We need a spin-stabilised science satellite with solar paddles for a university group that studies particles and magnetic fields far from Earth. Deliver each one clamped to an empty, inert third stage on its spin table, so that the launch crew can rehearse mating, spin-up and release. We'll build two a year. It's a premium product: failure costs far more than parts. We're a light-metal workshop with a few skilled fitters, and at this number nobody will pay for moulds or press dies.

The satellite may weigh 45 kg. With paddles folded it must fit inside a 1.2 m clear diameter and stand no more than 1.5 m above the plane where it leaves the stage. The motor case is 457 mm across and 897 mm from foot face to flat top. The table bolts to a pad with twelve M10 bolts on a 292 mm circle. Everything has to take 3 g sideways. The stack turns at 150 rpm while the stage burns, but the instruments want 15 rpm or less. The satellite should then leave the stage at 0.5 m/s or more, and every release must still work if any one charge fails to fire.

The group supplies four instruments, 8.7 kg together, each on four M4 screws at 120 x 122 mm and looking out sideways. There's also a three-axis magnetometer, whose sensors must sit at least 700 mm from the electronics, with nothing magnetic close by. The load is 16 W on a nominal 14 V battery, with the sun from any side and up to three hours of shadow. Telemetry goes out at 136 MHz with 2 W, in whatever direction the ground happens to be.

# The design

**What the numbers ask for**

Sideways load sizes the structure. I budget 40 kg for the satellite and 22 kg for case, fitting and table. At 3 g, 62 kg pushes with 1.8 kN. With the centre of mass about 0.93 m above the table's bearing, that is 1.7 kN m. Where the satellite's fitting meets the motor I allow 440 N m.

The other hard demand is a sequence: spin to 150 rpm, burn, slow down, open the paddles, let go. No step may depend on a single release charge.

**Packing the body**

A central tube, 180 mm across, carries the load up from the separation ring. Round it lies an octagonal platform, one sector for each job: four for instruments, one for the battery, three for electronics. Two 90 mm boxes in a row reach from 151 to 335 mm from the axis, which sets the octagon at 686 mm across flats.

The platform is an 18 mm sandwich of 1 mm phenolic skins on nylon honeycomb. Skins and core weigh about 1.3 kg. An aluminium sheet of that weight would be only 1.4 mm thick and far too limp. Potted metal inserts take the screws. Four 10 mm plate struts run from the base ring to the paddle hinges, so hinge loads reach the ring without crossing the honeycomb alone.

**Sun from any side**

Paddles lying flat across the spin axis would get nothing from a sun at their edge. I put cells on both faces and turn each panel so that its normal stands about 60° from the axis. One face gives 2 x 10.3 V x 0.8 A = 16.5 W in square sun. The worst average over a turn is 4 x 0.43 x 16.5 = 28 W, before shadows, heat and ageing. Held at the battery's 14.3 V, the same 1.4 A give only 20 W, so little is left over 16 W for charging.

Thirteen silver-cadmium cells give 14.3 V and 5 Ah, or 71 Wh. Three hours at 16 W take 48 Wh.

**Folding round the motor**

Open, the paddles span up to 2 m, so they must fold. Folded upward, they would need a frame for their tips that flies on into orbit. Folded downward, they lie round the motor case, and their tips land on felt-faced rests that stay with the spent stage. The panels' corners then stand about 0.40 m from the axis.

Each hinge has a stainless 8 mm shaft in dry bushes, a torsion spring, a viscous damper, a hard stop and a sprung lock pin. The spring gives 8.4 N mm per degree: 0.5 N m open, after 60° of preload, and 1.4 N m with a high paddle folded through 112.5°. Motors would add weight and wiring for a movement made once.

The panel must also twist by 54° or 61°. A second spring does this, and a lanyard lets the twist out as the arm rises. One cord, drawn to 300 N, ties all four paddles. Either of two cutters frees it.

**From 150 rpm to 15**

Two spin rockets of 178 N for 1 s, 172 mm off the axis, give 61 N m s. On an estimated 3.7 kg m² that makes 158 rpm. Each rocket has two squibs and lights from either. With one rocket unlit the stack would reach only about 79 rpm, where the acceleration switches see 2 g and never start the yo-yo.

To slow down, gas jets at the cover's edge would have to shed about 50 N m s. That is some 0.2 kg of gas, plus tank and valves. Two brass weights of 52 g on 4.6 m wires do it with no valves. With a third of the wire's mass they count as 0.116 kg at 4.95 m, or 2.84 kg m²: (3.7 - 2.84) / (3.7 + 2.84) = 0.13, so 150 rpm becomes 20. The wire's hook is raked so that the eye leaves when the wire stands radial. Opening the paddles raises the inertia to about 6.7 kg m², and 20 x 3.7 / 6.7 = 11 rpm.

A centrifugal switch keeps the paddle cord's cutters dead above 40 rpm. One tie cable holds both weights and runs through two cutters.

**Letting go of the stage**

Several explosive bolts round a flange would each have to fire. A V-clamp in two hinged halves needs one bolt, and either of its two charges parts it. With 15° flanks, 440 N m at 110 mm asks for 2 x 440 x tan 15° / (π x 0.11) = 0.68 kN of band tension. I draw the bolt to 2 kN. That sum takes a jaw all round; these grip only 230° of the flange, so their peak load must still be worked out.

Springs throw the halves open by 8.5° into rings of aluminium honeycomb, which crush and don't bounce. A central spring then pushes with 297 N, falling to 44 N over 40 mm, which is 6.8 J. Even against a very heavy stage, √(2 x 6.8 / 40) = 0.58 m/s. Its force is below the satellite's 392 N weight, so the satellite seats by itself on the ground.

**Table and inert case**

The turntable runs on one four-point thin-section bearing, 254 x 279.4 mm. Its 1.7 kN m loads the worst ball like an even thrust of 4 x 1.7 / 0.267 = 25 kN. The sideways push and the weight add about 5 kN, against a rating of 37 kN. The case's foot is held by a second V-band at 3.6 kN, three times the 1.2 kN that 3 g asks.

The case is rolled 1.5 mm sheet with a spun 2 mm dome. A turned boss, bonded inside, spreads the fitting's load past the dome's bend. I estimate 60 MPa there, still to be tested.

**A quiet place for the magnetometer**

A fixed boom already puts the lowest sensor 821 mm above the cover and stays within the height limit, so a folding one earns nothing. It is a 70 x 1.5 mm aluminium tube. With 1.5 kg at its top, 3 g gives about 8 MPa. The head is phenolic with brass screws.

Four whips at 45°, fed in quadrature, give coverage all round. Each stands 550 mm clear of its insulator, a quarter wave at 136 MHz.

**Making two a year**

Without moulds or dies, hinge brackets and boxes are milled from block, most rings are turned from tube or bar, and plates and covers are laser-cut, then bent or rolled. Hinge brackets, arms and elbows are 7075, most other machined parts 6061, and nearly all sheet 5052. The group supplies the instruments; cells, connectors, dampers and all pyrotechnics are bought.

**Wiring that can't fire early**

A ring harness joins four terminal strips. Each paddle's lead runs along its arm and loops at the hinge. A turn-on plug breaks battery and array, and an arming plug breaks the supply of the yo-yo's cutters. Two acceleration switches must also close. At 290 mm, 150 rpm gives them 7.3 g, and they close at 4 g.

The stage timer also starts from either of two squibs, because a single one that failed would leave the paddles tied and the clamp shut. Each squib of the timer and the rockets has its own pair of cores from the launcher's pull-away lead. That lead must give 30 A if all six fire at once.

**Assembly and access**

Table, case and separation fitting are built first. The satellite is built aside: frame, hinges, equipment, cover, head, yo-yo, paddles. It is lowered between the open clamp halves and bolted. Cord cutters and rockets go in near the end, then the plugs, and a small door closes over them. The four unstrutted cone panels come off for access.

The transmitter sits inside the tube. Reaching it means removing head, cover walls, lid, boom and tube cap, and I accept that.

**Check against the brief**

- Mass, 45 kg: not shown by a 40 kg budget; the parts' weights must be added up, and the satellite weighed.
- Diameter, 1.2 m: met, 1.05 m over the whips' knobs.
- Height, 1.5 m: met, 1.33 m.
- Motor case and table pad: met, 457 mm across, 897 mm high and twelve 11 mm holes on 292 mm, but pad bolts that go in from above must be in place before the turntable.
- 3 g sideways: bearing and foot clamp met by calculation; upper clamp to be worked out; dome, glued joints and the rest of the load path to be tested.
- 150 rpm: 158 by calculation, but not shown, as that is only 5% over on an estimated inertia. That must be measured, and the rockets sized to it.
- 15 rpm: 11 by calculation. The inertias must be measured, including that the open satellite is stable about its spin axis.
- 0.5 m/s: met by calculation, 0.58, and still 0.55 at 45 kg.
- One failed charge: met for the charges of all three releases, and for the starting squibs of the spin rockets and the stage timer, as each of these has a second squib that can start it alone.
- Instruments' mounting: met, four M4 inserts each at 120 x 122 mm, looking outward.
- Magnetometer, 700 mm: met, 821 mm. One stainless dowel in the head must be checked for magnetism.
- 16 W, 14 V, three hours: battery met by calculation when new; array to be tested, as only about 4 W are spare before converter losses, shading and ageing. These and the recharge, 48 / 4 = 12 hours in the worst sun before losses, must be worked out first, and solar cells added on the cover if they fall short, as the paddles are full.
- 136 MHz, 2 W: coverage to be tested.
- Rehearsal: mating met, as the satellite's 392 N outweigh the spring's 297 N. Spin-up needs a drive besides the live rockets, and release a hoist that bears the satellite; neither is in the model yet.
- Cost: not costed.

Weak spots:

- If one spin rocket fails in spite of its two squibs, the stack reaches only about 79 rpm. The acceleration switches then see 2 g and never start the yo-yo. It needs a second start that works at that speed.
- There is only one stage timer. If its clockwork fails, the paddles stay tied and the clamp stays shut. A second timer must be added.
- The hinge springs can't lift the paddles on the ground. The cells alone need about 2.2 N m, so opening tests need support.
- The high paddles' lanyards stray up to 10° from an even twist.
- The clamp's honeycomb rings are renewed after each firing.

design.py (build123d, millimetres) builds the pieces and their assembly, and ends with product, the parts list, where each made piece names the folder of its shop programs. Its other words: bodies: what moves as one, the first standing still; joins: how the copies of a body hold; joints: a tree, each at 0 in the pose drawn; stops: copies that meet at the end of a range; couples: gears, screws, belts and cables; followers: pushed along until they touch; springs: their two ends; cables: drawn only; order: each copy with the way it comes from, and how far; show: about six seconds of the product at work; stands: false if it is held, hung or bolted down; mounted: what a wall, door or bench holds; yearly: how many are made in a year; spec: the ratings, loads, sizes and flows of such a product; drives: what moves each axis. Part 1 of 5:

FILE: design.py
"""A spin-stabilised science satellite, clamped to an inert third stage on its spin table."""
import math
from contextlib import contextmanager

from build123d import *


def sin(degrees):
    return math.sin(math.radians(degrees))


def cos(degrees):
    return math.cos(math.radians(degrees))


def tan(degrees):
    return math.tan(math.radians(degrees))


def polar(r, degrees):
    return r * cos(degrees), r * sin(degrees)


# Threads and fits
PITCH = {2: 0.4, 3: 0.5, 4: 0.7, 5: 0.8, 6: 1, 8: 1.25}
CLEAR = {2: 2.4, 3: 3.4, 4: 4.5, 5: 5.5, 6: 6.6, 8: 9}
CLINCH = {3: (4.2, 6.3, 1.5)}  # shank, body, height
NUT = {2: (4, 1.6), 4: (7, 3.2), 6: (10, 5.2), 8: (13, 6.8)}  # across flats, height
LEAD_IN = 0.5
EDGE_BREAK = 0.3  # on cut edges that a hand meets; on thin sheet, a fifth of its thickness
DOWEL_FIT = 0.02  # a dowel's hole is reamed that much under
BOND = 0.05  # glue line a side
TUBE_PLAY = 0.12  # glue line a side on drawn tube; each seat is turned to suit its own tube
FLANK = 15  # each flank of a 30 degree clamp jaw
FLANGE_EDGE = 4

# Spin table, laid out for 3 g sideways, which is 1.7 kN m at the bearing
TABLE_D, TABLE_T, ANCHOR_D, ANCHOR_R = 330, 10, 11, 146
BEARING_ID, BEARING_OD, BEARING_W, BEARING_Z = 254, 279.4, 12.7, 35
BALL_D, BALLS, BALL_R = 6.35, 77, (BEARING_ID + BEARING_OD) / 4
HUB_BORE, HUB_PILOT, HUB_SHOULDER, HUB_BOLT_R, TABLE_BOLTS = 212, 220, 260, 118, 12
HOUSING_D, HOUSING_BORE, HOUSING_BOLT_R, HOUSING_PILOT = 310, 273, 147, 3
INNER_RETAINER_T, OUTER_RETAINER_T = 4, 8
DISC_Z, DISC_T, DISC_BORE_R, DISC_RIM_R, DISC_PILOT = 54, 8, 140, 219, 3
ROCKET_D, ROCKET_L, ROCKET_R, ROCKET_Z, ROCKET_AZ = 28, 160, 172, 27, 4  # 2 x 178 N s at this radius spin the folded stack, 3.7 kg m2, up to 150 rpm
ROCKET_BRACKET_W, ROCKET_BRACKET_T, ROCKET_BOLT_X = 32, 10, 10
UMBILICAL_AZ, UMBILICAL_R, START_LEAD_AZ, START_LEAD_D = 67.5, 185, 56, 6

# Foot of the motor
FOOT_Z, FOOT_FLANGE_R, FOOT_BORE_R, FOOT_RING_H = 78, 241, 223, 36
FOOT_BAND_R, FOOT_JAW_R, FOOT_BAND_H, FOOT_BAND_ARC = 246.5, 234.5, 30, 170
FOOT_JOINT_AZ, FOOT_BOLT_R = -42, 259  # each bolt is drawn to 3.6 kN, three times what 3 g sideways asks
FOOT_LUG_Y, FOOT_LUG_L, FOOT_LUG_R, FOOT_LUG_H = 22, 28, 270, 44
CLIP_AZ, CLIP_W, CLIP_T, CLIP_TOP, CLIP_DROP, CLIP_TOE, CLIP_SCREW_Z = (55, 62), 26, 1.5, 15, 26, 14, 8
BAND_SCREW_AZ = (-36, 0, 36)
BAND_PLATE_AZ, BAND_PLATE_ARC, BAND_PLATE_H, BAND_PLATE_SCREW_AZ = 70, 8, 20, (-2, 2)
LUG_TAB_SIZE, LUG_TAB_Y, LUG_TAB_Z = (16, 34, 1.5), 30, -9

MOTOR_R, BARREL_T, BARREL_TOP, SEAM_AZ = 228.5, 1.5, 852, 140
LEDGE_R = 229.5
LEDGE_H = FLANGE_EDGE + (FOOT_FLANGE_R - LEDGE_R) * tan(FLANK)
BARREL_Z = FOOT_Z + LEDGE_H
SPIGOT_R = MOTOR_R - BARREL_T - 0.2
DOME_Z, DOME_TOP, DOME_T, DOME_SKIRT, DOME_KNUCKLE, DOME_HOLE = 772, 975, 2, 84, 10, 44
BOSS_T, BOSS_BORE_R, BOSS_R, BOSS_GLUE = 10, 70, 115, 0.2  # the polar boss leads the 440 N m of 3 g sideways past the knuckle, with 60 MPa in the dome
DOME_PIN_R, INLET_AZ, INLET_SLOPE, INLET_D = 60, -82, 41.5, 8
FOIL_Z, FOIL_T, FOIL_ARC = 558, 0.5, 359.8
FOIL_BAND_Z, FOIL_BAND_H = 777, 27
DOUBLER_AZ, DOUBLER_ARC, DOUBLER_Z, DOUBLER_H, DOUBLER_T = -137.5, 15, 144, 27, 0.5
REST_AZ, REST_Z, REST_SIZE, REST_T = 6, 658, 88, 2
REST_BLOCK_Z, REST_BLOCK_H, REST_ROOT_W, REST_TIP_W, REST_TIP_R, REST_PAD_T = 667, 32, 80, 32, 273, 3
REST_RIB_T, REST_RIB_FOOT, REST_RIB_H = 3, 12, 45
STUD_AZ, STUD_Z, STUD_D, STUD_H = 50, 698, 26, 14
CORD_D, CORD_HOLE_Z, TURNBUCKLE_Z, TURNBUCKLE_L = 2, 25, 230, 48
MOUNT_T, MOUNT_BOLT_R, CORD_CUTTER_D, CORD_CUTTER_L, CORD_CUTTER_FLANGE = 8, 9.5, 12, 24, 3  # a spent cord cutter is unscrewed from its mount from outside

# Separation fitting
SPLIT_Z, SPLIT_R = 1050, 115  # 230 mm separation flange
NECK_R, NECK_BORE_R, FLANK_R = 95, 88, 105
FLANGE_ROOT = FLANGE_EDGE + (SPLIT_R - FLANK_R) * tan(FLANK)
ADAPTER_FLOOR, ADAPTER_BOLT_R = 6, 80
PIN_D, PIN_L, INDEX_R, INDEX_AZ = 4, 12, 101, -90  # one dowel clocks the adapter on the dome, and one the satellite on the adapter
SHELF_Z, SHELF_T, SHELF_R, SHELF_SEAT_R, SHELF_SEAT_T, SHELF_BOLT_R = 1009, 4, 198, 110, 6, 103
SHELF_TOP = SHELF_Z + SHELF_T
STROKE, PILOT_H = 40, 4
PUSHER_D, PUSHER_T, STEM_D, NOSE_D, STOP_D, STOP_T = 70, 6, 16, 20, 34, 6
GUIDE_D, GUIDE_H, GUIDE_FLANGE_D, GUIDE_FLANGE_T = 24, 40, 53, 3
# The spring's 297 N are less than the satellite's weight, so that it seats by itself; 7 J part the two at 1 m/s
PUSH_SPRING = dict(wire=5, outer=65, active_coils=4, free_length=106, fitted_length=SPLIT_Z - PILOT_H - PUSHER_T - DOME_TOP - ADAPTER_FLOOR)
# The clamp's halves are hinged at the front and bolted at the rear; open, their jaws stand 5 mm and more off the flange
CLAMP_R, CLAMP_W, CLAMP_H, CLAMP_SWING, CLAMP_FILLET = 125, 14, 20, 8.5, 3.2
CLAMP_JAW_R, CLAMP_JAW_AZ, CLAMP_PIVOT_AZ, CLAMP_PIN_D, CLAMP_PIN_L = 110, (-50, 65), -84, 8, 40
CLAMP_PIVOT = polar(CLAMP_R, CLAMP_PIVOT_AZ)
CLAMP_HINGE_W, CLAMP_HINGE_Y, CLAMP_HINGE_TOP, CLAMP_HINGE_WEB, CLAMP_HINGE_BOLT_X = 44, (-134, -118), 1066, 6, 6
CLAMP_LUG_X, CLAMP_LUG_L, CLAMP_LUG_Y, CLAMP_BOLT_Y = 26, 16, 144, 135  # the bolt is drawn to 2 kN, three times what 3 g sideways asks
CLAMP_TAKE_UP, CLAMP_BOLT_END, CLAMP_BOLT_THREAD = 2, CLAMP_LUG_X + CLAMP_LUG_L + 8, 22  # each lug can be drawn that far before it meets the bolt's body
CATCH_AT, CATCH_LEAN, CATCH_D, CATCH_L, CATCH_HOLE, CATCH_SEAT = (23, 164), 16, 10, 120, 14.5, 22
CATCH_POST_TOP, CATCH_POST_BOLT = 1061, (12, 165)
KICK_SPRING = dict(wire=2.2, outer=21, active_coils=14, free_length=108, fitted_length=48)  # 130 N, which is 37 N m on each half; 40 N when open
# Each half arrives with 3.6 J and crushes 7 mm of honeycomb at 560 N; that gives nothing back, and the spring holds the half there
BUFFER_D, BUFFER_BORE, BUFFER_L, BUFFER_WASHER_T = 30, 10.5, 18, 2.5
CATCH_STOP = CATCH_L - BUFFER_L - 2 * BUFFER_WASHER_T
GUARD_T, GUARD_BORE_R, GUARD_FOOT_R, GUARD_RIM_R, GUARD_H, GUARD_KNUCKLE = 2, 138, 156, 201, 58, 6
GUARD_FROM, GUARD_STEP, GUARD_TO, GUARD_STEP_R, GUARD_END_R = -178, -62, -20, 189, 178
GUARD_BOLT_R, GUARD_BOLT_AZ, GUARD_STUD_R, GUARD_STUD_AZ = 145, (-165, -120, -75, -35), 170, -22.5
HANGER_AZ, HANGER_R, HANGER_W, HANGER_T, HANGER_BEND = -131, 175, 30, 2, 3
HANGER_HALF, HANGER_EAR, HANGER_SIDE, HANGER_BOLT = 42, 62, 42, (184, 54)
TIMER_D, TIMER_L, TIMER_R = 50, 44, 162
TIMER_DROP = HANGER_SIDE + HANGER_HALF - (TIMER_D / 2 + HANGER_T) / sin(45)
PACK_AZ, PACK_R, PACK_SIZE, PACK_BOLT_Y = -22, 171, (42, 122, 34), 45
SAFETY_PIN_AT, SAFETY_PIN_D, SAFETY_PIN_IN, SAFETY_PIN_OUT = (50, -22), 4, 12, 25
ARMING_AZ, ARMING_R, ARMING_SIZE, ARMING_BOLT_Y = -83, 190, (18, 72, 25), (-18, 28)
RELAY_AZ, RELAY_R, RELAY_BOLT_Y = -116, 188, 28
CORD_PLUG_AZ, CORD_PLUG_R = -107, 168
INTERLOCK_AZ, INTERLOCK_R, INTERLOCK_SIZE, INTERLOCK_BOLT_Y = -168, 172, (30, 40, 20), 13  # keeps the paddles tied until the yo-yo has slowed the spin
STAGE_WEIGHT_AZ, STAGE_WEIGHT_R, STAGE_WEIGHT_SIZE, STAGE_WEIGHT_BOLT_Y = 100, 182, (20, 62, 20), 20  # balances the shelf's equipment

# Satellite body
DECK_Z, DECK_T, SKIN_T = 1325, 18, 1
DECK_TOP = DECK_Z + DECK_T
FLATS_R, WALL_T, WALL_BEND = 343, 1, 3
DECK_R = FLATS_R - WALL_T
RIM_W, RIM_L, RIM_SCREW_U = 8, 276, 70
INSERT_D, INSERT_HOLE = 11, 11.2
LID_TOP, LID_T, LID_SKIRT, LID_BEND, LID_HOLE_R = 1484, 1, 25, 1.5, 85
LID_Z = LID_TOP - LID_T
LID_FLAT_R = FLATS_R + 0.2 - LID_BEND
LID_GAP = 0.3
WALL_TOP = LID_Z - 2.5
SKIRT_R, SKIRT_T, SKIRT_Z, SKIRT_SEAM_AZ = 310, 2, 1268, 112.5
CONE_ANGLE, CONE_R, CONE_Z, CONE_LOW_R, CONE_TOP_R, PANEL_T, PANEL_ARC = 47.5, 106, 1080, 100, 309.5, 0.8, 44.8
PALE_SCREWS = [(135 + 35 * k, 0) for k in range(5)]  # radius, degrees from the panel's middle
SEAM_W, SEAM_T, SEAM_R = 14, 0.5, (120, 305)
BLACK_SCREWS = [(108, 0), (301, -15), (301, 15)]
BASE_TOP, BASE_RIM_R, BASE_FLOOR = 1094, 117, 4
TUBE_R, TUBE_T, TUBE_Z, TUBE_TOP, TUBE_PORT_D, TUBE_PORT_Z = 90, 1.5, 1072, 1405, 14, 1380
COLLAR_R, COLLAR_T, COLLAR_H = 112, 3, 18
RING_BORE_R, RING_SPIGOT, RING_FLANGE, RING_BOLT_R, CAP_PILOT = 78, 10, 2, 83, 2  # the transmitter's box passes through the bore
RING_TOP = TUBE_TOP + RING_FLANGE
STRUT_T, STRUT_DEPTH, STRUT_HEAD, STRUT_FOOT_T, STRUT_BOLT_R, STRUT_PIN_R = 10, 30, 26, 10, 98, 110
POST_R, POST_D, CLEAT_W, CLEAT_H, CLEAT_L = 286, 10, 16, 12, 30
PANEL_CLEAT_SIZE, PANEL_CLEAT_TOP = (16, 12), 1284
WEIGHT_D, WEIGHT_H, TRIM_H, TRIM_POSTS = 44, 16, (60.5, 76), (0, 3)  # the trim weights bring the centre of mass onto the spin axis
FEED_R, FEED_D, STRIP_R = 136, 12, 108
LEAD_PLUG_R, LEAD_PLUG_AZ, LEAD_PLUG_BASE, LEAD_PLUG_L = 140, (22.5, 67.5, -112.5, 135), 16, 26  # sun sensor, two cutters and magnetometer unplug here
PATCH_PLUG_AZ, PATCH_PLUG_R, PATCH_COIL_AT, PATCH_COIL_R, PATCH_COIL_PITCH = -90, 295, (290, -15), 38, 3  # the cell patch's coiled lead reaches its plug with the wall 400 mm off

# Openings and fittings of the cover: a face is named by the way it looks; u runs along it to the right
PORT_AZ, PORT_Z, PORT_D, BEZEL_D, BEZEL_T, BEZEL_BOLT_R = -157.5, 1398, 96, 122, 2, 55
DOOR_AZ, DOOR_U, DOOR_W, DOOR_H, DOOR_T = -22.5, 57, 60, 113, 1
PATCH_AZ, PATCH_U, PATCH_Z, PATCH_W, PATCH_H, PATCH_TILT, PATCH_LEAD_Z = -67.5, -37, 1370, 74, 54, -11, 1389
GEIGER_AZ, GEIGER_Z, GEIGER_D, GEIGER_PITCH = -112.5, 1380, 10, 26
ION_AZ, ION_Z, ION_D = 67.5, 1392, 44
PLASMA_AZ, PLASMA_Z, PLASMA_SLIT = 157.5, 1388, (50, 10)
SUN_U, SUN_D, SUN_H = 20, 20, 32
RIM_PLATE_AZ, RIM_PLATE_U, RIM_PLATE_SIZE = -112.5, -80, (52, 14, 1)

# Equipment on the platform
BOX_SIZE, BOX_CORNER, BOX_WALL, BOX_BOLT, BOX_LID_T = (120, 90, 36), 8, 2, (52, 37), 1.5
BOARD_SIZE, BOARD_T, BOARD_BOLT, BOARD_Z, BOX_SOCKET_X = (84, 78), 1.6, (37, 34), 8, 44
HEADER_X, HEADER_Z = 30, 12.2
BOX_PLACES = {"Regulator board": [(-22.5, 196)], "Timer board": [(-67.5, 196)], "Encoder board": [(-67.5, 290)], "Amplifier board": [(112.5, 196), (112.5, 290)]}
UNIT_R, UNIT_BOLT, UNIT_FLANGE = 252, (60, 61), (140, 136, 4)
BATTERY_AZ, BATTERY_R, CELL_SIZE, CELL_ROW = 22.5, 250, (20, 52, 74), 7
TRAY_SIZE, TRAY_FLOOR, TRAY_BOLT, CELL_CLAMP_T = (150, 128, 14), 3, (60, 58), 4
PANEL_X, PANEL_W, PANEL_H, PANEL_FOOT, PANEL_SHEET, PANEL_BOLT, PANEL_SOCKET_Z = 312, 44, 76, 34, 2, (-22, 13), (24, 60)
SOCKET_HOLE, SOCKET_FACE, SOCKET_TAIL, PLUG_L = 16.5, 4, 19, 46  # M12 circular connector in an M16 panel hole
G_SWITCH_R, G_SWITCH_SIZE = 290, (24, 24, 18)  # two, opposite each other, so that only spin shuts both; 150 rpm gives them 7.3 g, and 3 g sideways still leaves over 4

# Yo-yo: two weights of 52 g on 4.6 m of wire slow 150 rpm to 20, and the opening paddles to under 11
YO_AZ, YO_Z, YO_SEAT_R, YO_SEAT_L, YO_SEAT_W, YO_SEAT_H, YO_SEAT_BOLT = -112.5, 1475.5, 345.7, 36, 30, 28, ((316, 10.5), (332, -10.5))
YO_D, YO_L, YO_CUP_D, YO_NOSE_L, YO_EYE = 18, 24, 12, 3, (5.5, 9)  # a blunt cone in an open cup: nothing holds the weight once the tie is cut
YO_FLAT_W, YO_FLAT_Y = 6, 4  # the cross hole starts on a milled flat
YO_WIRE_D, YO_LANE_Z, YO_LANE_PITCH = 0.8, 1461.5, 1.2
# Each wire's eye lies in a hook whose finger points back along the cover; it is raked out by the friction angle, so that the eye leaves when the wire stands radial
HOOK_T, HOOK_W, HOOK_R, HOOK_RAKE, HOOK_FINGER, HOOK_BASE, HOOK_BOLT, HOOK_FILLET = 3, 3, 2, 10, 5, 16, (335, 9), 1.6
HOOK_Z = LID_Z - YO_SEAT_H - HOOK_T
EYE_BORE, EYE_WIRE, EYE_SHANK_D, EYE_SHANK_END = 6, 1.5, 2.4, 14
WIRE_GUIDE_Z, WIRE_GUIDE_H, WIRE_GUIDE_LEG, WIRE_GUIDE_LIP, WIRE_GUIDE_R, WIRE_GROOVE_W = 1459, 9, 14, 2.5, 10, 6
TIE_D, TIE_HOLE, SLEEVE_D, SLEEVE_L = 1.2, 1.5, 3.5, 5
# A spanner backs hollow hexagon screws out against crimped sleeves: 1.5 mm draws the tie to 150 N and 3 mm a wire to 20 N, and each screw has 6 mm more
JACK_L, JACK_OUT, JACK_FLATS, JACK_HEAD = 16, 4, 7, 2.8
YO_TUBE_D, YO_TUBE_SOCKET, TIE_KINK_R, TIE_ANGLE, TIE_BEND = 6, 6, 300, 8, 60  # the tie runs in tubes from seat to seat, past the boom
CUTTER_FROM, CUTTER_SIZE, CUTTER_BOLT_Y = 175, (20, 44, 18), 14
YOKE_GAP, YOKE_CHEEK, YOKE_Y, YOKE_CORNER, YOKE_BOLT_Y = 21, 10, (-8, 35), 4.2, 14  # a yoke holds the tubes' ends, so that a spent cutter drops out once its two screws are undone
HYBRID_R = 135

# Boom and magnetometer head
BOOM_R, BOOM_T, BOOM_L, CAP_T, BOOM_FOOT_R, BOOM_BOLT_R = 35, 1.5, 864, 6, 52, 47
BOOM_Z = RING_TOP + 2 * CAP_T
BOOM_CAP_H, BOOM_SPIGOT, BOOM_BORE = 12, 25, 58
HEAD_Z = BOOM_Z + BOOM_L + BOOM_CAP_H
HEAD_AZ, HEAD_SIZE, HEAD_PLATE_T, HEAD_WALL, HEAD_BOLT = 22.5, (78, 118, 89), 4, 3, (34.5, 54.5)
BLOCK_SIZE, BLOCK_BOLT, BLOCK_CHANNEL, HEAD_FEED_D = (44, 64, 48), (14, 20), 10, 14
FLUXGATE_D, FLUXGATE_L, FLUXGATE_X_Z, FLUXGATE_Y_Z, FLUXGATE_Z_AT = 12, 40, 20, 36, (-13, -20)

# Turnstile antenna
WHIP_AZ, WHIP_LEAN, WHIP_D, WHIP_L, WHIP_THREAD, WHIP_ROOT_L, KNOB_D = 45, 45, 6, 576, 16, 26, 16
ANTENNA_R, ANTENNA_RIM, ANTENNA_H, ANTENNA_T, ANTENNA_BORE_R, ANTENNA_BOLT_R = 104, 6, 46, 4, 92, 98
WHIP_ROOT = (88.5, ANTENNA_RIM + ANTENNA_R - 88.5)
INSULATOR_D, INSULATOR_L, INSULATOR_SPIGOT = 16, 60, (12, 6)
WHIP_SOCKET_D, WHIP_SOCKET_Z, TAG_T, TAG_EYE = 8, (-8, INSULATOR_L - WHIP_ROOT_L + WHIP_THREAD), 0.3, 9
COLLAR_POST_D, COLLAR_POST_R = 8, 57  # four posts carry the collar, and the lid's middle with it, on the centre tube

# Paddle hinge, about its own axis: x outward, y along the shaft, angles counted upward from x
HINGE_R, HINGE_Z, TILT = 372, 1296, 22.5
HINGE_HALF = DECK_Z - HINGE_Z
ARM_Y, ARM_W, ARM_DEPTH, HUB_R = -26, 24, 25, 27
BRACKET_W, CHEEK_T, CHEEK_X, CHEEK_CORNER, THROAT_X, THROAT_CORNER = 70, 6, 15, 12, -32, 8.5
BRACKET_Y = ARM_Y - ARM_W / 2 - 1.1 - CHEEK_T
BRACKET_TOP_BOLTS, BRACKET_BACK_BOLT_Z, BRACKET_POCKETS = ((-46, -30), (-46, 13)), 13, (28, 16)
SHAFT_D, BUSH_OD, PIN_R = 8, 10, 20.5  # 8 H7/f7
STOP_ANGLE, STOP_PIN_D, NOTCH_R, DRIVE_ANGLE, DRIVE_PIN_D, CROSS_ANGLE = 96, 8, 15, -30, 4, -72
LOCK_ANGLE, LOCK_D, LOCK_TRAVEL, LOCK_BOLT_X, LOCK_SIZE, LOCK_EAR = -100, 6, 4.4, 9.5, (28, 14, 20), 19
LOCK_COLLAR_D, LOCK_COLLAR_T, LOCK_TAIL_D, LOCK_NOSE, LOCK_PLAY = 9, 3, 4, CHEEK_T + 5.1, 0.4
LOCK_SPRING = dict(wire=0.6, outer=6.5, active_coils=7, free_length=22, fitted_length=14)
SWITCH_Z, SWITCH_PITCH, SWITCH_PLUNGER, SWITCH_TRAVEL, SWITCH_SET = 34.1, 9.5, (-2.5, 8.9, 3.2), 1.2, 1
COIL_WIRE, COIL_R, COIL_PITCH, COIL_TURNS, COIL_BEND, COIL_LEG, COIL_PRELOAD, COIL_Y = 2.5, 14.5, 2.9, 8, 4, 6.5, 60, 13.2  # 0.5 N m open, 1.5 at most
DAMPER_D, DAMPER_END, DOG_D, DOG_R, DOG_L, DOG_ANGLE = 24, 2, 3, 7, 4, CROSS_ANGLE + 90  # a paddle opens in 2 s and meets its stop with 0.1 J
DAMPER_EAR_ANGLE, DAMPER_EAR_D, DAMPER_EAR_T, DAMPER_GAP = 220, 8, 5, 1.3
COIL_START = STOP_ANGLE + math.degrees(math.asin(((COIL_WIRE + STOP_PIN_D) / 2 - COIL_BEND) / PIN_R))
COIL_END = DRIVE_ANGLE - math.degrees(math.asin(((COIL_WIRE + DRIVE_PIN_D) / 2 - COIL_BEND) / PIN_R))
COIL_WRAP = COIL_START - COIL_END + 360 * COIL_TURNS
LEAD_SOCKET_AZ, LEAD_SOCKET_Z = -12, 1306
# A lanyard from a post beside the shaft to the pitch pin holds each folded paddle feathered, and pays its twist out only as the arm rises
LANYARD_AT, LANYARD_Y, LANYARD_R, LANYARD_POST_D, LANYARD_SHANK_D = {"Low": (11.5, 10), "High": (8.5, 65)}, 36, 20, 6, 3

# Arm and elbow: x along the spar as seen from the side; s along the spar from the paddle's root
ROOT_X, ROOT_Y, ROOT_Z, KNEE_X, SWEEP = 208, -19.5, -87, 148, 7
BEAM_ANGLE = math.degrees(math.atan2(ROOT_Z, KNEE_X) - math.asin((HUB_R - ARM_DEPTH / 2) / math.hypot(KNEE_X, ROOT_Z)))
CHANNEL_FROM, CHANNEL_TO, CHANNEL_W, CHANNEL_DEPTH = 36, 140, 18, 20
LEAD_CLIP_SIZE = (8, ARM_DEPTH - 1, 0.8)
LOW_PITCH, HIGH_PITCH = 61, 54
ELBOW_S, ELBOW_D, ELBOW_HEAD, ELBOW_NOSE_D, ELBOW_SPIGOT_D, ELBOW_SPIGOT = -40, 24, 16, 15.5, 16, 24
STUB_D, STUB_COLLAR, STUB_PLUG, PITCH_PIN_S, PITCH_PIN_D, PITCH_PIN_L = 12, 6, 35, -34, 4, 45  # the stub turns in silicone damping grease
TWIST_WIRE, TWIST_R, TWIST_PITCH, TWIST_TURNS, TWIST_BEND, TWIST_LEG, TWIST_PRELOAD, TWIST_ANGLE = 1.6, 9.5, 2, 6, 3, 4.8, 70, 120
TWIST_HOLE_R, TWIST_HOLE_D = math.hypot(TWIST_R, TWIST_BEND), 1.9
TWIST_OFFSET = math.degrees(math.atan2(TWIST_BEND, TWIST_R))

# Solar paddle: x along the spar, y across
PADDLE_L, PADDLE_HALF, PADDLE_THICK, PADDLE_EDGE, PADDLE_SKIN, RIDGE_R, RIB_T = 348, 257, 24, 6, 0.5, 20, 8
TAPER = math.degrees(math.atan2((PADDLE_THICK - PADDLE_EDGE) / 2, PADDLE_HALF))
SPAR_D, SPAR_T = 20, 1.5
TIP_D, TIP_L, TIP_END_D, TIP_END_L, TIP_BORE, TIP_PLUG = 24, 45, 21, 19, 9, 20
TIP_GROOVE_D, TIP_GROOVE_W = 16, 3.5  # for the tie-down cord
FIELD_Y, FIELD_STRINGS, FIELD_ROWS, STRING_PITCH, SHINGLE, SHINGLE_T, FILM_T = 6, 16, 24, 21.5, (20, 10.3), 0.4, 0.2
FIELD_W, BUS_W = FIELD_ROWS * SHINGLE[1], 3
TERMINAL_Y, TEST_PLUG_DROP = -34, 55
STRAP_Y, STRAP_SIZE = 130, (4, 15, 0.3)  # straps across the tip rib join the two skins

BOTTOM = (Align.CENTER, Align.CENTER, Align.MIN)
OUTWARD = Rot(0, 90, 0)  # turns z onto x


def cone_z(r):
    """Height of the lower cone's outside at that radius."""
    return CONE_Z + (r - CONE_R) / tan(CONE_ANGLE)


def seat_z(r, gap=0.0):
    """Height of the cone on which the panels lie."""
    return cone_z(r) + (PANEL_T + gap) / sin(CONE_ANGLE)


def facing(origin, way, x_dir=None):
    """A place whose z points that way."""
    return Location(Plane(origin, x_dir=x_dir, z_dir=way))


def on_cone(r, az):
    return Rot(0, 0, az) * facing((r, 0, cone_z(r)), (cos(CONE_ANGLE), 0, -sin(CONE_ANGLE)))


def on_face(az, u, z, r=FLATS_R):
    """A place on a face of the octagon: x to the right, y up, z outward."""
    return Rot(0, 0, az) * facing((r, u, z), (1, 0, 0), (0, 1, 0))


def corners(x, y):
    return [(x, y), (-x, y), (-x, -y), (x, -y)]


def profile(points, plane=Plane.XZ):
    """A closed outline; a third number rounds that corner."""
    with BuildSketch(plane) as outline:
        Polygon(*[p[:2] for p in points], align=None)
        for x, y, radius in (p for p in points if len(p) == 3):
            fillet(outline.vertices().sort_by_distance((x, y, 0))[0], radius)
    return outline.sketch


def drilled(d, depth):
    """A hole from the current place downward."""
    Cylinder(d / 2, depth, align=(Align.CENTER, Align.CENTER, Align.MAX), mode=Mode.SUBTRACT)


def pointed(d, depth):
    """A hole that ends in the drill's point."""
    drilled(d, depth)
    with Locations((0, 0, -depth)):
        Cone(0, d / 2, d / 2 / tan(59), align=(Align.CENTER, Align.CENTER, Align.MAX), mode=Mode.SUBTRACT)


def tapped(d, depth):
    """A blind thread, with three pitches of core hole below it."""
    drilled(d, depth)
    drilled(d - PITCH[d], depth + 3 * PITCH[d])


def through(d, depth):
    """A hole through a wall that may be curved."""
    Cylinder(d / 2, 2 * depth, mode=Mode.SUBTRACT)


def turned(points):
    with BuildPart() as piece:
        revolve(profile(points), Axis.Z)
    return piece.part


def tube(outer, inner, length):
    with BuildPart() as piece:
        with BuildSketch():
            Circle(outer / 2)
            Circle(inner / 2, mode=Mode.SUBTRACT)
        extrude(amount=length)
    return piece.part


def coil_spring(wire, outer, fitted_length, **_):
    return tube(outer, outer - 2 * wire, fitted_length)


def bent_wire(d, start, heading, moves):
    """Wire that runs straight on by each number and curves to each point."""
    with BuildPart() as piece:
        with BuildLine() as path:
            at, way = Vector(start), Vector(heading)
            for move in moves:
                edge = Line(at, at + way * move) if isinstance(move, (int, float)) else TangentArc(at, move, tangent=way)
                at, way = edge @ 1, edge % 1
        with BuildSketch(Plane(start, z_dir=heading)):
            Circle(d / 2)
        sweep(path=path.line)
    return piece.part


def coils(r, pitch, wrap):
    """Points of a helix that starts and ends level."""
    count, rise, ease = round(wrap / 22.5), pitch * wrap / 360, 10
    angles = [ease + (wrap - 2 * ease) * k / count for k in range(count + 1)]
    return [*[Vector(*polar(r, a), rise * (a - ease / 2) / (wrap - ease)) for a in angles], Vector(*polar(r, wrap), rise)]


# Standard parts

def make_cap_screw(d, length):
    head, key = {2: (3.8, 1.5), 3: (5.5, 2.5), 4: (7, 3), 5: (8.5, 4), 6: (10, 5), 8: (13, 6)}[d]
    c = 0.12 * d
    with BuildPart() as screw:
        revolve(profile([(0, -length), (d / 2 - c, -length), (d / 2, c - length), (d / 2, 0), (head / 2, 0), (head / 2, 0.9 * d), (head / 2 - 0.08 * d, d), (0, d)]), Axis.Z)
        with BuildSketch(Plane.XY.offset(d)):
            RegularPolygon(key / 2, 6, major_radius=False)
        extrude(amount=-0.55 * d, mode=Mode.SUBTRACT)
    return screw.part


def make_button_screw(d, length):
    head, key = {3: (5.7, 2), 4: (7.6, 2.5)}[d]
    c, high = 0.12 * d, 0.55 * d
    with BuildPart() as screw:
        with BuildSketch(Plane.XZ):
            with BuildLine():
                Polyline((0.45 * d, high), (0, high), (0, -length), (d / 2 - c, -length), (d / 2, c - length), (d / 2, 0), (head / 2, 0), (head / 2, 0.15 * high))
                RadiusArc((head / 2, 0.15 * high), (0.45 * d, high), -d)
            make_face()
        revolve(axis=Axis.Z)
        with BuildSketch(Plane.XY.offset(high)):
            RegularPolygon(key / 2, 6, major_radius=False)
        extrude(amount=-0.6 * high, mode=Mode.SUBTRACT)
    return screw.part


def make_set_screw(d, length):
    with BuildPart() as screw:
        revolve(profile([(0, -length), (0.38 * d, -length), (d / 2, 0.12 * d - length), (d / 2, 0), (0, 0)]), Axis.Z)
        with BuildSketch():
            RegularPolygon(d / 4, 6, major_radius=False)
        extrude(amount=-0.65 * d, mode=Mode.SUBTRACT)
    return screw.part


def make_nut(d, flats, high):
    with BuildPart() as nut:
        with BuildSketch():
            RegularPolygon(flats / 2, 6, major_radius=False)
        extrude(amount=high)
        c = 0.12 * high
        revolve(profile([(d / 2, 0), (flats / 2, 0), (0.6 * flats, c), (0.6 * flats, high - c), (flats / 2, high), (d / 2, high)]), Axis.Z, mode=Mode.INTERSECT)
    return nut.part


def make_lock_nut(d):
    (flats, high), collar = NUT[d], 0.3 * d
    with BuildPart() as nut:
        add(make_nut(d, flats, high))
        revolve(profile([(d / 2, high), (0.47 * flats, high), (0.47 * flats, high + collar / 2), (0.4 * flats, high + collar), (d / 2, high + collar)]), Axis.Z)
    return nut.part


def make_clinch_nut(d):
    shank, body, high = CLINCH[d]
    return turned([(d / 2, -0.9), (shank / 2, -0.9), (shank / 2, 0), (body / 2, 0), (body / 2, high), (d / 2, high)])


def make_dowel(d, length):
    c = d / 10
    return turned([(0, 0), (d / 2 - c, 0), (d / 2, c), (d / 2, length - c), (d / 2 - c, length), (0, length)])


def make_spring_pin():
    with BuildPart() as pin:
        revolve(profile([(0.9, -20), (1.2, -20), (1.5, -19.4), (1.5, -0.6), (1.2, 0), (0.9, 0)]), Axis.Z)
        with Locations((0, -1.5, -10)):
            Box(0.36, 3, 20, mode=Mode.SUBTRACT)
    return pin.part


def make_bush():
    return turned([(SHAFT_D / 2, -4.5), (BUSH_OD / 2 - 0.2, -4.5), (BUSH_OD / 2, -3.9), (BUSH_OD / 2, 0), (7.5, 0), (7.5, 1), (SHAFT_D / 2 + 0.6, 1), (SHAFT_D / 2, 0.4)])


def make_catch_screw():
    with BuildPart() as screw:
        revolve(profile([(0, -13), (3.2, -13), (4, -12.2), (4, 0), (CATCH_D / 2, 0), (CATCH_D / 2, CATCH_L), (8, CATCH_L), (8, CATCH_L + 7), (0, CATCH_L + 7)]), Axis.Z)
        with BuildSketch(Plane.XY.offset(CATCH_L + 7)):
            RegularPolygon(2.5, 6, major_radius=False)
        extrude(amount=-4.2, mode=Mode.SUBTRACT)
    return screw.part


def make_jack_screw():
    r = TIE_HOLE / 2
    with BuildPart() as screw:
        add(make_nut(TIE_HOLE, JACK_FLATS, JACK_HEAD))
        revolve(profile([(r, -JACK_L), (1.5, -JACK_L), (2, 0.5 - JACK_L), (2, 0), (r, 0)]), Axis.Z)
    return screw.part


def make_wire_eye():
    ring = (EYE_BORE + EYE_WIRE) / 2
    with BuildPart() as eye:
        Torus(ring, EYE_WIRE / 2)
        with Locations(Pos(ring, 0, 0) * OUTWARD):
            Cylinder(EYE_SHANK_D / 2, EYE_SHANK_END - ring, align=BOTTOM)  # swaged on the wire
    return eye.part


def make_stop_sleeve():
    return tube(SLEEVE_D, TIE_D, SLEEVE_L)


def make_solder_tag():
    with BuildPart() as tag:
        with BuildSketch():
            Circle(5.5 / 2)
            SlotCenterPoint((TAG_EYE / 2, 0), (TAG_EYE, 0), 3)
            Circle(3.2 / 2, mode=Mode.SUBTRACT)
            with Locations((TAG_EYE, 0)):
                Circle(0.7, mode=Mode.SUBTRACT)
        extrude(amount=TAG_T)
    return tag.part


def bearing_ring(inner, outer):
    with BuildPart() as ring:
        with BuildSketch(Plane.XZ):
            with Locations(((inner + outer) / 2, BEARING_W / 2)):
                Rectangle(outer - inner, BEARING_W)
            chamfer(vertices(), 0.04 * BEARING_W)
            with Locations((BALL_R, BEARING_W / 2)):
                Circle(0.52 * BALL_D, mode=Mode.SUBTRACT)
        revolve(axis=Axis.Z)
    return ring.part


def make_bearing_inner():
    return bearing_ring(BEARING_ID / 2, BALL_R - 0.3 * BALL_D)


def make_bearing_outer():
    return bearing_ring(BALL_R + 0.3 * BALL_D, BEARING_OD / 2)


def make_bearing_balls():
    with BuildPart() as balls:
        with BuildSketch(Plane.XZ):
            with Locations((BALL_R, BEARING_W / 2 + 0.2 * BALL_D)):
                Rectangle(0.35 * BALL_D, 0.8 * BALL_D)  # cage
        revolve(axis=Axis.Z)
        with Locations((0, 0, BEARING_W / 2)), PolarLocations(BALL_R, BALLS):
            Sphere(BALL_D / 2)
    return balls.part


def make_socket():
    with BuildPart() as socket:
        revolve(profile([(0, -SOCKET_TAIL), (3.5, -SOCKET_TAIL), (3.5, -15), (8, -15), (8, 0), (10, 0), (10, SOCKET_FACE), (6, SOCKET_FACE), (6, -5), (0, -5)]), Axis.Z)
    return socket.part


def make_plug():
    return turned([(0, -8.5), (6, -8.5), (6, 0), (9.5, 0), (10, 0.5), (10, 6), (8.5, 6), (8.5, 8), (9.5, 9), (9.5, 30), (7, 36), (7, PLUG_L - 1), (6, PLUG_L), (0, PLUG_L)])


def make_shorting_plug():
    with BuildPart() as plug:
        revolve(profile([(0, -8.5), (6, -8.5), (6, 0), (9.5, 0), (10, 0.5), (10, 8), (8, 9), (8, 14), (0, 14)]), Axis.Z)
        with BuildSketch():
            RegularPolygon(13 / 2, 6, major_radius=False)  # a nut driver holds it through the door
        extrude(amount=24)
    return plug.part


def make_lead_socket():
    return turned([(0, 0), (9, 0), (9, 2), (6, 2), (6, LEAD_PLUG_BASE), (4, LEAD_PLUG_BASE), (4, LEAD_PLUG_BASE - 7), (0, LEAD_PLUG_BASE - 7)])


def make_lead_plug():
    return turned([(0, -6.5), (4, -6.5), (4, 0), (6, 0), (6, 8), (5, 9), (5, LEAD_PLUG_L - 6), (3.5, LEAD_PLUG_L), (0, LEAD_PLUG_L)])


def make_coax_plug():
    with BuildPart() as plug:
        with BuildSketch():
            RegularPolygon(4, 6, major_radius=False)
        extrude(amount=8)
        Cylinder(2.5, 18, align=BOTTOM)
        with Locations(Rot(180, 0, 0)):
            drilled(6.35, 5)
    return plug.part


def make_grommet():
    r = TUBE_PORT_D / 2
    return turned([(r - 2, 2), (r + 2.5, 2, 1), (r + 2.5, 0), (r, 0), (r, -TUBE_T - 0.5), (r + 2.5, -TUBE_T - 0.5), (r + 2.5, -TUBE_T - 2.5, 1), (r - 2, -TUBE_T - 2.5)])


def make_switch_case():
    with BuildPart() as case:
        with Locations((0, 2.2, 0)):
            Box(19.8, 10.2, 6.4, align=BOTTOM)
        chamfer(case.edges().filter_by(Axis.Z), 0.4)
        with GridLocations(SWITCH_PITCH, 0, 2, 1):
            Hole(2.35 / 2)
        with Locations(facing((SWITCH_PLUNGER[0], 7.3, SWITCH_PLUNGER[2]), (0, 1, 0))):
            drilled(2.1, 2.4)
        with Locations(*[(x, -6.1, 3.2) for x in (-8, 0.8, 8)]):
            Box(0.5, 6.4, 3.2)  # solder tags
    return case.part


def make_switch_plunger():
    with BuildPart() as plunger:
        with Locations(facing(SWITCH_PLUNGER, (0, -1, 0))):
            Cylinder(1, 2.8, align=BOTTOM)
        fillet(plunger.edges().group_by(Axis.Y)[-1], 0.4)
    return plunger.part


# Spin table

def make_table_plate():
    with BuildPart() as plate:
        with BuildSketch():
            Circle(TABLE_D / 2)
            Circle(HUB_PILOT / 2, mode=Mode.SUBTRACT)
            with PolarLocations(ANCHOR_R, TABLE_BOLTS):
                Circle(ANCHOR_D / 2, mode=Mode.SUBTRACT)
        extrude(amount=TABLE_T)
        with PolarLocations(HUB_BOLT_R, TABLE_BOLTS):
            Hole(6 / 2)
    return plate.part


def make_table_hub():
    seat, top, pilot = BEARING_Z - TABLE_T, BEARING_Z - TABLE_T + BEARING_W - 0.1, HUB_PILOT / 2 - 0.15
    with BuildPart() as hub:
        revolve(profile([(HUB_BORE / 2, -4), (pilot - LEAD_IN, -4), (pilot, LEAD_IN - 4), (pilot, 0), (HUB_SHOULDER / 2, 0), (HUB_SHOULDER / 2, seat), (BEARING_ID / 2, seat),
                         (BEARING_ID / 2, top - LEAD_IN), (BEARING_ID / 2 - LEAD_IN, top), (HUB_BORE / 2, top)]), Axis.Z)
        with PolarLocations(HUB_BOLT_R, TABLE_BOLTS):
            Hole(CLEAR[6] / 2)
    return hub.part


def bolted_ring(outer, inner, thick, bolt_r, hole):
    with BuildPart() as ring:
        with BuildSketch():
            Circle(outer / 2)
            Circle(inner / 2, mode=Mode.SUBTRACT)
            with PolarLocations(bolt_r, TABLE_BOLTS):
                Circle(hole / 2, mode=Mode.SUBTRACT)
        extrude(amount=thick)
    return ring.part


def make_inner_retainer():
    return bolted_ring(HUB_SHOULDER, HUB_BORE, INNER_RETAINER_T, HUB_BOLT_R, CLEAR[6])


def make_outer_retainer():
    return bolted_ring(HOUSING_D, HOUSING_BORE, OUTER_RETAINER_T, HOUSING_BOLT_R, 5)


def make_bearing_housing():
    top, pilot = DISC_Z - BEARING_Z, DISC_BORE_R - 0.05
    with BuildPart() as housing:
        revolve(profile([(BEARING_OD / 2 + LEAD_IN, 0.1), (HOUSING_D / 2, 0.1), (HOUSING_D / 2, top), (pilot, top), (pilot, top + HOUSING_PILOT - LEAD_IN), (pilot - LEAD_IN, top + HOUSING_PILOT),
                         (HOUSING_BORE / 2, top + HOUSING_PILOT), (HOUSING_BORE / 2, BEARING_W), (BEARING_OD / 2, BEARING_W), (BEARING_OD / 2, 0.1 + LEAD_IN)]), Axis.Z)
        with PolarLocations(HOUSING_BOLT_R, TABLE_BOLTS):
            Hole(CLEAR[5] / 2)
    return housing.part


ROCKETS = [Rot(0, 0, ROCKET_AZ + turn) * facing((ROCKET_R, -ROCKET_L / 2, ROCKET_Z), (0, 1, 0), (-1, 0, 0)) for turn in (0, 180)]  # z along the jet, y up
UMBILICAL = Rot(0, 0, UMBILICAL_AZ) * Pos(UMBILICAL_R, 0, DISC_Z)
BRACKET_SCREWS = [facing((x, DISC_Z - ROCKET_Z, ROCKET_BRACKET_T / 2), (0, 1, 0)) for x in (-ROCKET_BOLT_X, ROCKET_BOLT_X)]
ROCKET_SCREWS = [Pos(0, 0, DISC_T) * rocket * Pos(0, 0, -ROCKET_BRACKET_T) * place for rocket in ROCKETS for place in BRACKET_SCREWS]


def make_spin_rocket():
    r = ROCKET_D / 2
    return turned([(0, -ROCKET_BRACKET_T), (3.4, -ROCKET_BRACKET_T), (4, 0.6 - ROCKET_BRACKET_T), (4, 0), (r - 1, 0), (r, 1), (r, ROCKET_L - 32), (6, ROCKET_L - 22), (11, ROCKET_L), (10, ROCKET_L),
                   (3, ROCKET_L - 22), (0, ROCKET_L - 22)])


def make_rocket_bracket():
    half, top = ROCKET_BRACKET_W / 2, DISC_Z - ROCKET_Z
    with BuildPart() as bracket:
        extrude(profile([(-half, -13, 8), (half, -13, 8), (half, top), (-half, top)], Plane.XY), ROCKET_BRACKET_T)
        Hole(8 / 2)
        with Locations(*BRACKET_SCREWS):
            tapped(4, 10)
    return bracket.part


def make_turntable():
    face, pilot = FOOT_Z - DISC_Z, FOOT_BORE_R - 0.1
    with BuildPart() as disc:
        revolve(profile([(DISC_BORE_R, 0), (SPIGOT_R, 0), (SPIGOT_R, face - LEDGE_H), (LEDGE_R, face - LEDGE_H), (FOOT_FLANGE_R, face - FLANGE_EDGE), (FOOT_FLANGE_R, face), (pilot, face),
                         (pilot, face + DISC_PILOT - LEAD_IN), (pilot - LEAD_IN, face + DISC_PILOT), (DISC_RIM_R, face + DISC_PILOT), (DISC_RIM_R, DISC_T), (DISC_BORE_R, DISC_T)]), Axis.Z)
        with PolarLocations(HOUSING_BOLT_R, TABLE_BOLTS):
            Hole(CLEAR[5] / 2)
        with Locations(*[tuple(place.position)[:2] for place in (UMBILICAL, *ROCKET_SCREWS)]):
            Hole(CLEAR[4] / 2)
        with Locations(polar(UMBILICAL_R, START_LEAD_AZ)):
            Hole(START_LEAD_D / 2)
    return disc.part


def make_foot_ring():
    return turned([(FOOT_BORE_R, 0), (FOOT_FLANGE_R, 0), (FOOT_FLANGE_R, FLANGE_EDGE), (LEDGE_R, LEDGE_H), (SPIGOT_R, LEDGE_H), (SPIGOT_R, FOOT_RING_H - 1), (SPIGOT_R - 1, FOOT_RING_H), (FOOT_BORE_R, FOOT_RING_H)])


def jaw_groove(flange, jaw):
    """The section of the V that draws two flanges together, with 1 mm of room at its floor."""
    mouth, floor = FLANGE_EDGE + (flange - jaw + 1) * tan(FLANK), FLANGE_EDGE - tan(FLANK)
    return [(jaw - 1, -mouth), (flange + 1, -floor), (flange + 1, floor), (jaw - 1, mouth)]


def band_screw(az):
    return Rot(0, 0, az) * Pos(FOOT_BAND_R, 0, CLIP_SCREW_Z) * OUTWARD


BAND_PLATE_SCREWS = [band_screw(BAND_PLATE_AZ + az) for az in BAND_PLATE_SCREW_AZ]


def make_foot_band():
    with BuildPart() as band:
        with BuildSketch(Plane.XZ.rotated((0, 0, -FOOT_BAND_ARC / 2))):
            with Locations((FOOT_JAW_R, 0)):
                Rectangle(FOOT_BAND_R - FOOT_JAW_R, FOOT_BAND_H, align=(Align.MIN, Align.CENTER))
        revolve(axis=Axis.Z, revolution_arc=FOOT_BAND_ARC)
        revolve(profile(jaw_groove(FOOT_FLANGE_R, FOOT_JAW_R)), Axis.Z, mode=Mode.SUBTRACT)
        with Locations(*[band_screw(az) for az in CLIP_AZ + BAND_SCREW_AZ], *BAND_PLATE_SCREWS):
            through(4, FOOT_BAND_R - FOOT_JAW_R + 1)
    return band.part


def make_foot_lug():
    with BuildPart() as lug:
        with BuildSketch():
            with Locations((FOOT_LUG_R, FOOT_LUG_Y)):
                Rectangle(40, FOOT_LUG_L, align=(Align.MAX, Align.MIN))
            fillet(vertices().group_by(Axis.X)[-1], 3)
            Circle(FOOT_BAND_R, mode=Mode.SUBTRACT)
        extrude(amount=FOOT_LUG_H / 2, both=True)
        with Locations(facing((FOOT_BOLT_R, FOOT_LUG_Y + FOOT_LUG_L, 0), (0, 1, 0))):
            drilled(CLEAR[8], FOOT_LUG_L)
    return lug.part


def make_lug_tab():
    with BuildPart() as tab:
        with BuildSketch():
            RectangleRounded(*LUG_TAB_SIZE[:2], 2)
        extrude(amount=LUG_TAB_SIZE[2])
    return tab.part


def make_bolt_cutter():
    with BuildPart() as cutter:
        revolve(profile([(0, -13), (19, -13), (19, 10), (17, 12), (14, 12), (14, 14), (0, 15)]), Axis.Z)
        with Locations(Rot(90, 0, 0)):
            through(8, 20)
    return cutter.part


def make_band_clip():
    t = CLIP_T
    with BuildPart() as clip:
        extrude(profile([(0, CLIP_TOP), (t, CLIP_TOP), (t, -CLIP_DROP, 2 * t), (t - CLIP_TOE, -CLIP_DROP), (t - CLIP_TOE, t - CLIP_DROP), (0, t - CLIP_DROP, t)]), CLIP_W / 2, both=True)
        with Locations(Pos(0, 0, CLIP_SCREW_Z) * OUTWARD):
            through(CLEAR[4], t)
    return clip.part


def make_band_plate():
    with BuildPart() as plate:
        add(wrapping(FOOT_BAND_R, CLIP_T, BAND_PLATE_H, BAND_PLATE_ARC, BAND_PLATE_AZ - BAND_PLATE_ARC / 2))
        with Locations((0, 0, BAND_PLATE_H - CLIP_TOP)), Locations(*BAND_PLATE_SCREWS):
            through(CLEAR[4], 2 * CLIP_T)
    return plate.part


# Inert motor

def make_barrel():
    with BuildPart() as barrel:
        add(tube(2 * MOTOR_R, 2 * (MOTOR_R - BARREL_T), BARREL_TOP - BARREL_Z))
        with PolarLocations(MOTOR_R, 4, STUD_AZ), Locations(Pos(0, 0, STUD_Z - BARREL_Z) * OUTWARD):
            through(CLEAR[5], 2 * BARREL_T)
    return barrel.part


INLET = Rot(0, 0, INLET_AZ) * Rot(0, INLET_SLOPE, 0) * Pos(0, 0, SPIGOT_R)


DOME_CEILING = DOME_TOP - DOME_Z - DOME_T


def dome_section(r, top, knuckle):
    """A half sphere with a skirt and a flat top."""
    edge = (math.sqrt(r * r - top * top), top)
    with BuildSketch() as section:
        with BuildLine():
            Polyline(edge, (DOME_HOLE / 2, top), (DOME_HOLE / 2, -DOME_SKIRT), (r, -DOME_SKIRT), (r, 0))
            RadiusArc((r, 0), edge, -r)
        make_face()
        fillet(section.vertices().sort_by_distance((*edge, 0))[0], knuckle)
    return section.sketch


def make_dome():
    with BuildPart() as dome:
        with BuildSketch(Plane.XZ):
            add(dome_section(SPIGOT_R, DOME_CEILING + DOME_T, DOME_KNUCKLE + DOME_T))
            add(dome_section(SPIGOT_R - DOME_T, DOME_CEILING, DOME_KNUCKLE), mode=Mode.SUBTRACT)
        revolve(axis=Axis.Z)
        with PolarLocations(ADAPTER_BOLT_R, 6):
            Hole(CLEAR[5] / 2)
        with Locations((DOME_PIN_R, 0)):
            Hole(CLEAR[PIN_D] / 2)  # the adapter's pilot centres it; its dowel only clocks it, within 0.3 degrees
        with PolarLocations(SPIGOT_R, 4, STUD_AZ), Locations(Pos(0, 0, STUD_Z - DOME_Z) * OUTWARD):
            through(CLEAR[5], 2 * DOME_T)  # the studs' screws pin the dome's height and angle while its glue sets
        with Locations(INLET):
            through(INLET_D + 0.1, 2 * DOME_T)
    return dome.part

def make_dome_boss():
    with BuildPart() as boss:
        with BuildSketch(Plane.XZ):
            add(dome_section(SPIGOT_R - DOME_T - BOSS_GLUE, DOME_CEILING, DOME_KNUCKLE))
            with Locations((BOSS_BORE_R, DOME_CEILING - BOSS_T)):
                Rectangle(BOSS_R - BOSS_BORE_R, 2 * BOSS_T, align=(Align.MIN, Align.MIN), mode=Mode.INTERSECT)
        revolve(axis=Axis.Z)
        with PolarLocations(ADAPTER_BOLT_R, 6):
            Hole(5 / 2)
    return boss.part


def make_feed_through():
    return turned([(0, -8), (INLET_D / 2, -8), (INLET_D / 2, 0), (7, 0), (7, 3), (5, 5), (5, 14, 2), (0, 14)])


REST_ARC = math.degrees(REST_SIZE / MOTOR_R)
FOIL_R = MOTOR_R + BOND
FOIL_ROOM = 1.5  # round each rest and stud


def make_foil():
    with BuildPart() as foil:
        add(wrapping(FOIL_R, FOIL_T, BARREL_TOP - FOIL_Z, FOIL_ARC, SEAM_AZ + 20))
        with PolarLocations(MOTOR_R, 4, REST_AZ), Locations((0, 0, REST_Z + REST_SIZE / 2 - FOIL_Z)):
            Box(20, REST_SIZE + 2 * FOIL_ROOM, REST_SIZE + 2 * FOIL_ROOM, mode=Mode.SUBTRACT)
        with PolarLocations(MOTOR_R, 4, STUD_AZ), Locations(Pos(0, 0, STUD_Z - FOIL_Z) * OUTWARD):
            through(STUD_D + 2 * FOIL_ROOM, 5)
    return foil.part


def wrapping(radius, thick, high, arc, start):
    """A strip that lies round the case."""
    with BuildPart() as strip:
        revolve(profile([(radius, 0), (radius + thick, 0), (radius + thick, high), (radius, high)], Plane.XZ.rotated((0, 0, start))), Axis.Z, arc)
    return strip.part


FOIL_BAND_R = FOIL_R + FOIL_T + BOND


def make_foil_band():
    return wrapping(FOIL_BAND_R, FOIL_T, FOIL_BAND_H, FOIL_ARC, SEAM_AZ + 20)


def make_doubler():
    return wrapping(FOIL_R, DOUBLER_T, DOUBLER_H, DOUBLER_ARC, -DOUBLER_ARC / 2)


BARREL_BAND_ARC = FOIL_ARC - DOUBLER_ARC


def make_barrel_band():
    return wrapping(FOIL_R, DOUBLER_T, DOUBLER_H, BARREL_BAND_ARC, 180 - BARREL_BAND_ARC / 2)


def make_rest_plate():
    return wrapping(FOIL_R, REST_T, REST_SIZE, REST_ARC, -REST_ARC / 2)


REST_BACK_R = FOIL_R + REST_T + BOND


def make_rest_block():
    with BuildPart() as block:
        with BuildSketch():
            Polygon((MOTOR_R - 5, -REST_ROOT_W / 2), (MOTOR_R + 6, -REST_ROOT_W / 2), (REST_TIP_R, -REST_TIP_W / 2), (REST_TIP_R, REST_TIP_W / 2), (MOTOR_R + 6, REST_ROOT_W / 2), (MOTOR_R - 5, REST_ROOT_W / 2), align=None)
            Circle(REST_BACK_R, mode=Mode.SUBTRACT)
        extrude(amount=REST_BLOCK_H)
    return block.part


def make_rest_rib():
    with BuildPart() as rib:
        extrude(profile([(0, 0), (REST_RIB_FOOT, 0), (REST_RIB_FOOT, 3), (3, REST_RIB_H), (0, REST_RIB_H)], Plane.XY), REST_RIB_T)
    return rib.part


def make_rest_pad():
    with BuildPart() as pad:
        with BuildSketch():
            RectangleRounded(REST_TIP_W - 2, REST_BLOCK_H - 2, 2)
        extrude(amount=REST_PAD_T)
    return pad.part


def make_cord_stud():
    r = STUD_D / 2
    with BuildPart() as stud:
        revolve(profile([(0, 0), (r, 0), (r, 3), (r - 4, 3), (r - 4, 7.5), (r, 7.5), (r, STUD_H - 3), (r - 3, STUD_H), (0, STUD_H)]), Axis.Z)
        with Locations(Rot(180, 0, 0)):
            tapped(5, 8)
    return stud.part


MOUNT_BOLTS = [polar(MOUNT_BOLT_R, az) for az in (45, 225)]


def make_cutter_mount():
    r = STUD_D / 2
    with BuildPart() as mount:
        revolve(profile([(0, 0), (r, 0), (r, MOUNT_T - LEAD_IN), (r - LEAD_IN, MOUNT_T), (0, MOUNT_T)]), Axis.Z)
        Hole(5 / 2)
        with Locations(*MOUNT_BOLTS):
            Hole(3 / 2)
    return mount.part


def make_cord_cutter():
    with BuildPart() as cutter:
        Cylinder(STUD_D / 2, CORD_CUTTER_FLANGE, align=BOTTOM)
        Cylinder(CORD_CUTTER_D / 2, CORD_CUTTER_L, align=BOTTOM)
        with Locations(*MOUNT_BOLTS):
            Hole(CLEAR[3] / 2)
        with Locations(Pos(0, 0, CORD_HOLE_Z - MOUNT_T) * Rot(90, 0, 0)):
            through(3, CORD_CUTTER_D)  # for the tie-down cord
    return cutter.part


def make_turnbuckle():
    with BuildPart() as turnbuckle:
        Cylinder(3, TURNBUCKLE_L - 16)
        Cylinder(1.5, TURNBUCKLE_L)  # threaded ends, swaged to the cord
    return turnbuckle.part


# Separation fitting

def make_adapter():
    top, seat, pilot = SPLIT_Z - DOME_TOP, SHELF_TOP - DOME_TOP, DOME_HOLE / 2 - 0.1
    with BuildPart() as adapter:
        revolve(profile([(GUIDE_D / 2, -DOME_T), (pilot - LEAD_IN, -DOME_T), (pilot, LEAD_IN - DOME_T), (pilot, 0), (NECK_R - LEAD_IN, 0), (NECK_R, LEAD_IN), (NECK_R, seat), (SHELF_SEAT_R, seat),
                         (SHELF_SEAT_R, seat + SHELF_SEAT_T), (NECK_R, seat + SHELF_SEAT_T), (NECK_R, top - FLANGE_ROOT), (FLANK_R, top - FLANGE_ROOT), (SPLIT_R, top - FLANGE_EDGE), (SPLIT_R, top),
                         (NECK_BORE_R + LEAD_IN, top), (NECK_BORE_R, top - LEAD_IN), (NECK_BORE_R, ADAPTER_FLOOR), (GUIDE_D / 2 + LEAD_IN, ADAPTER_FLOOR), (GUIDE_D / 2, ADAPTER_FLOOR - LEAD_IN)]), Axis.Z)
        with PolarLocations(ADAPTER_BOLT_R, 6):
            through(CLEAR[5], ADAPTER_FLOOR)
        with PolarLocations(SHELF_BOLT_R, 6), Locations((0, 0, seat + SHELF_SEAT_T)):
            drilled(4, SHELF_SEAT_T)
        with Locations((DOME_PIN_R, 0, ADAPTER_FLOOR), (*polar(INDEX_R, INDEX_AZ), top)):
            drilled(PIN_D - DOWEL_FIT, FLANGE_ROOT)
    return adapter.part


def make_pusher_guide():
    r, fit = GUIDE_D / 2, GUIDE_D / 2 + 0.035
    return turned([(STEM_D / 2, 0), (fit - LEAD_IN, 0), (fit, LEAD_IN), (fit, ADAPTER_FLOOR), (GUIDE_FLANGE_D / 2, ADAPTER_FLOOR), (GUIDE_FLANGE_D / 2, ADAPTER_FLOOR + GUIDE_FLANGE_T),
                   (r, ADAPTER_FLOOR + GUIDE_FLANGE_T), (r, GUIDE_H), (STEM_D / 2 + LEAD_IN, GUIDE_H), (STEM_D / 2, GUIDE_H - LEAD_IN)])


PUSHER_Z = DOME_TOP - DOME_T - STROKE


def make_pusher():
    r, top, nose = STEM_D / 2 - 0.07, SPLIT_Z - PILOT_H - PUSHER_Z, NOSE_D / 2 - 0.1
    with BuildPart() as pusher:
        revolve(profile([(0, 0), (r - LEAD_IN, 0), (r, LEAD_IN), (r, top - PUSHER_T), (PUSHER_D / 2, top - PUSHER_T), (PUSHER_D / 2, top), (nose, top), (nose, top + 5), (nose - 1, top + 6), (0, top + 6)]), Axis.Z)
        with Locations(Rot(180, 0, 0)):
            tapped(6, 14)
    return pusher.part


def make_pusher_stop():
    return tube(STOP_D, CLEAR[6], STOP_T)


CATCH = Pos(*CATCH_AT) * Rot(0, 0, -CATCH_LEAN)  # x along the catch screw, from its shoulder
CLAMP_OPEN = Pos(*CLAMP_PIVOT) * Rot(0, 0, -CLAMP_SWING) * Pos(*CLAMP_PIVOT).inverse()


def in_plan(place, x, y):
    return tuple((place * Pos(x, y)).position)[:2]
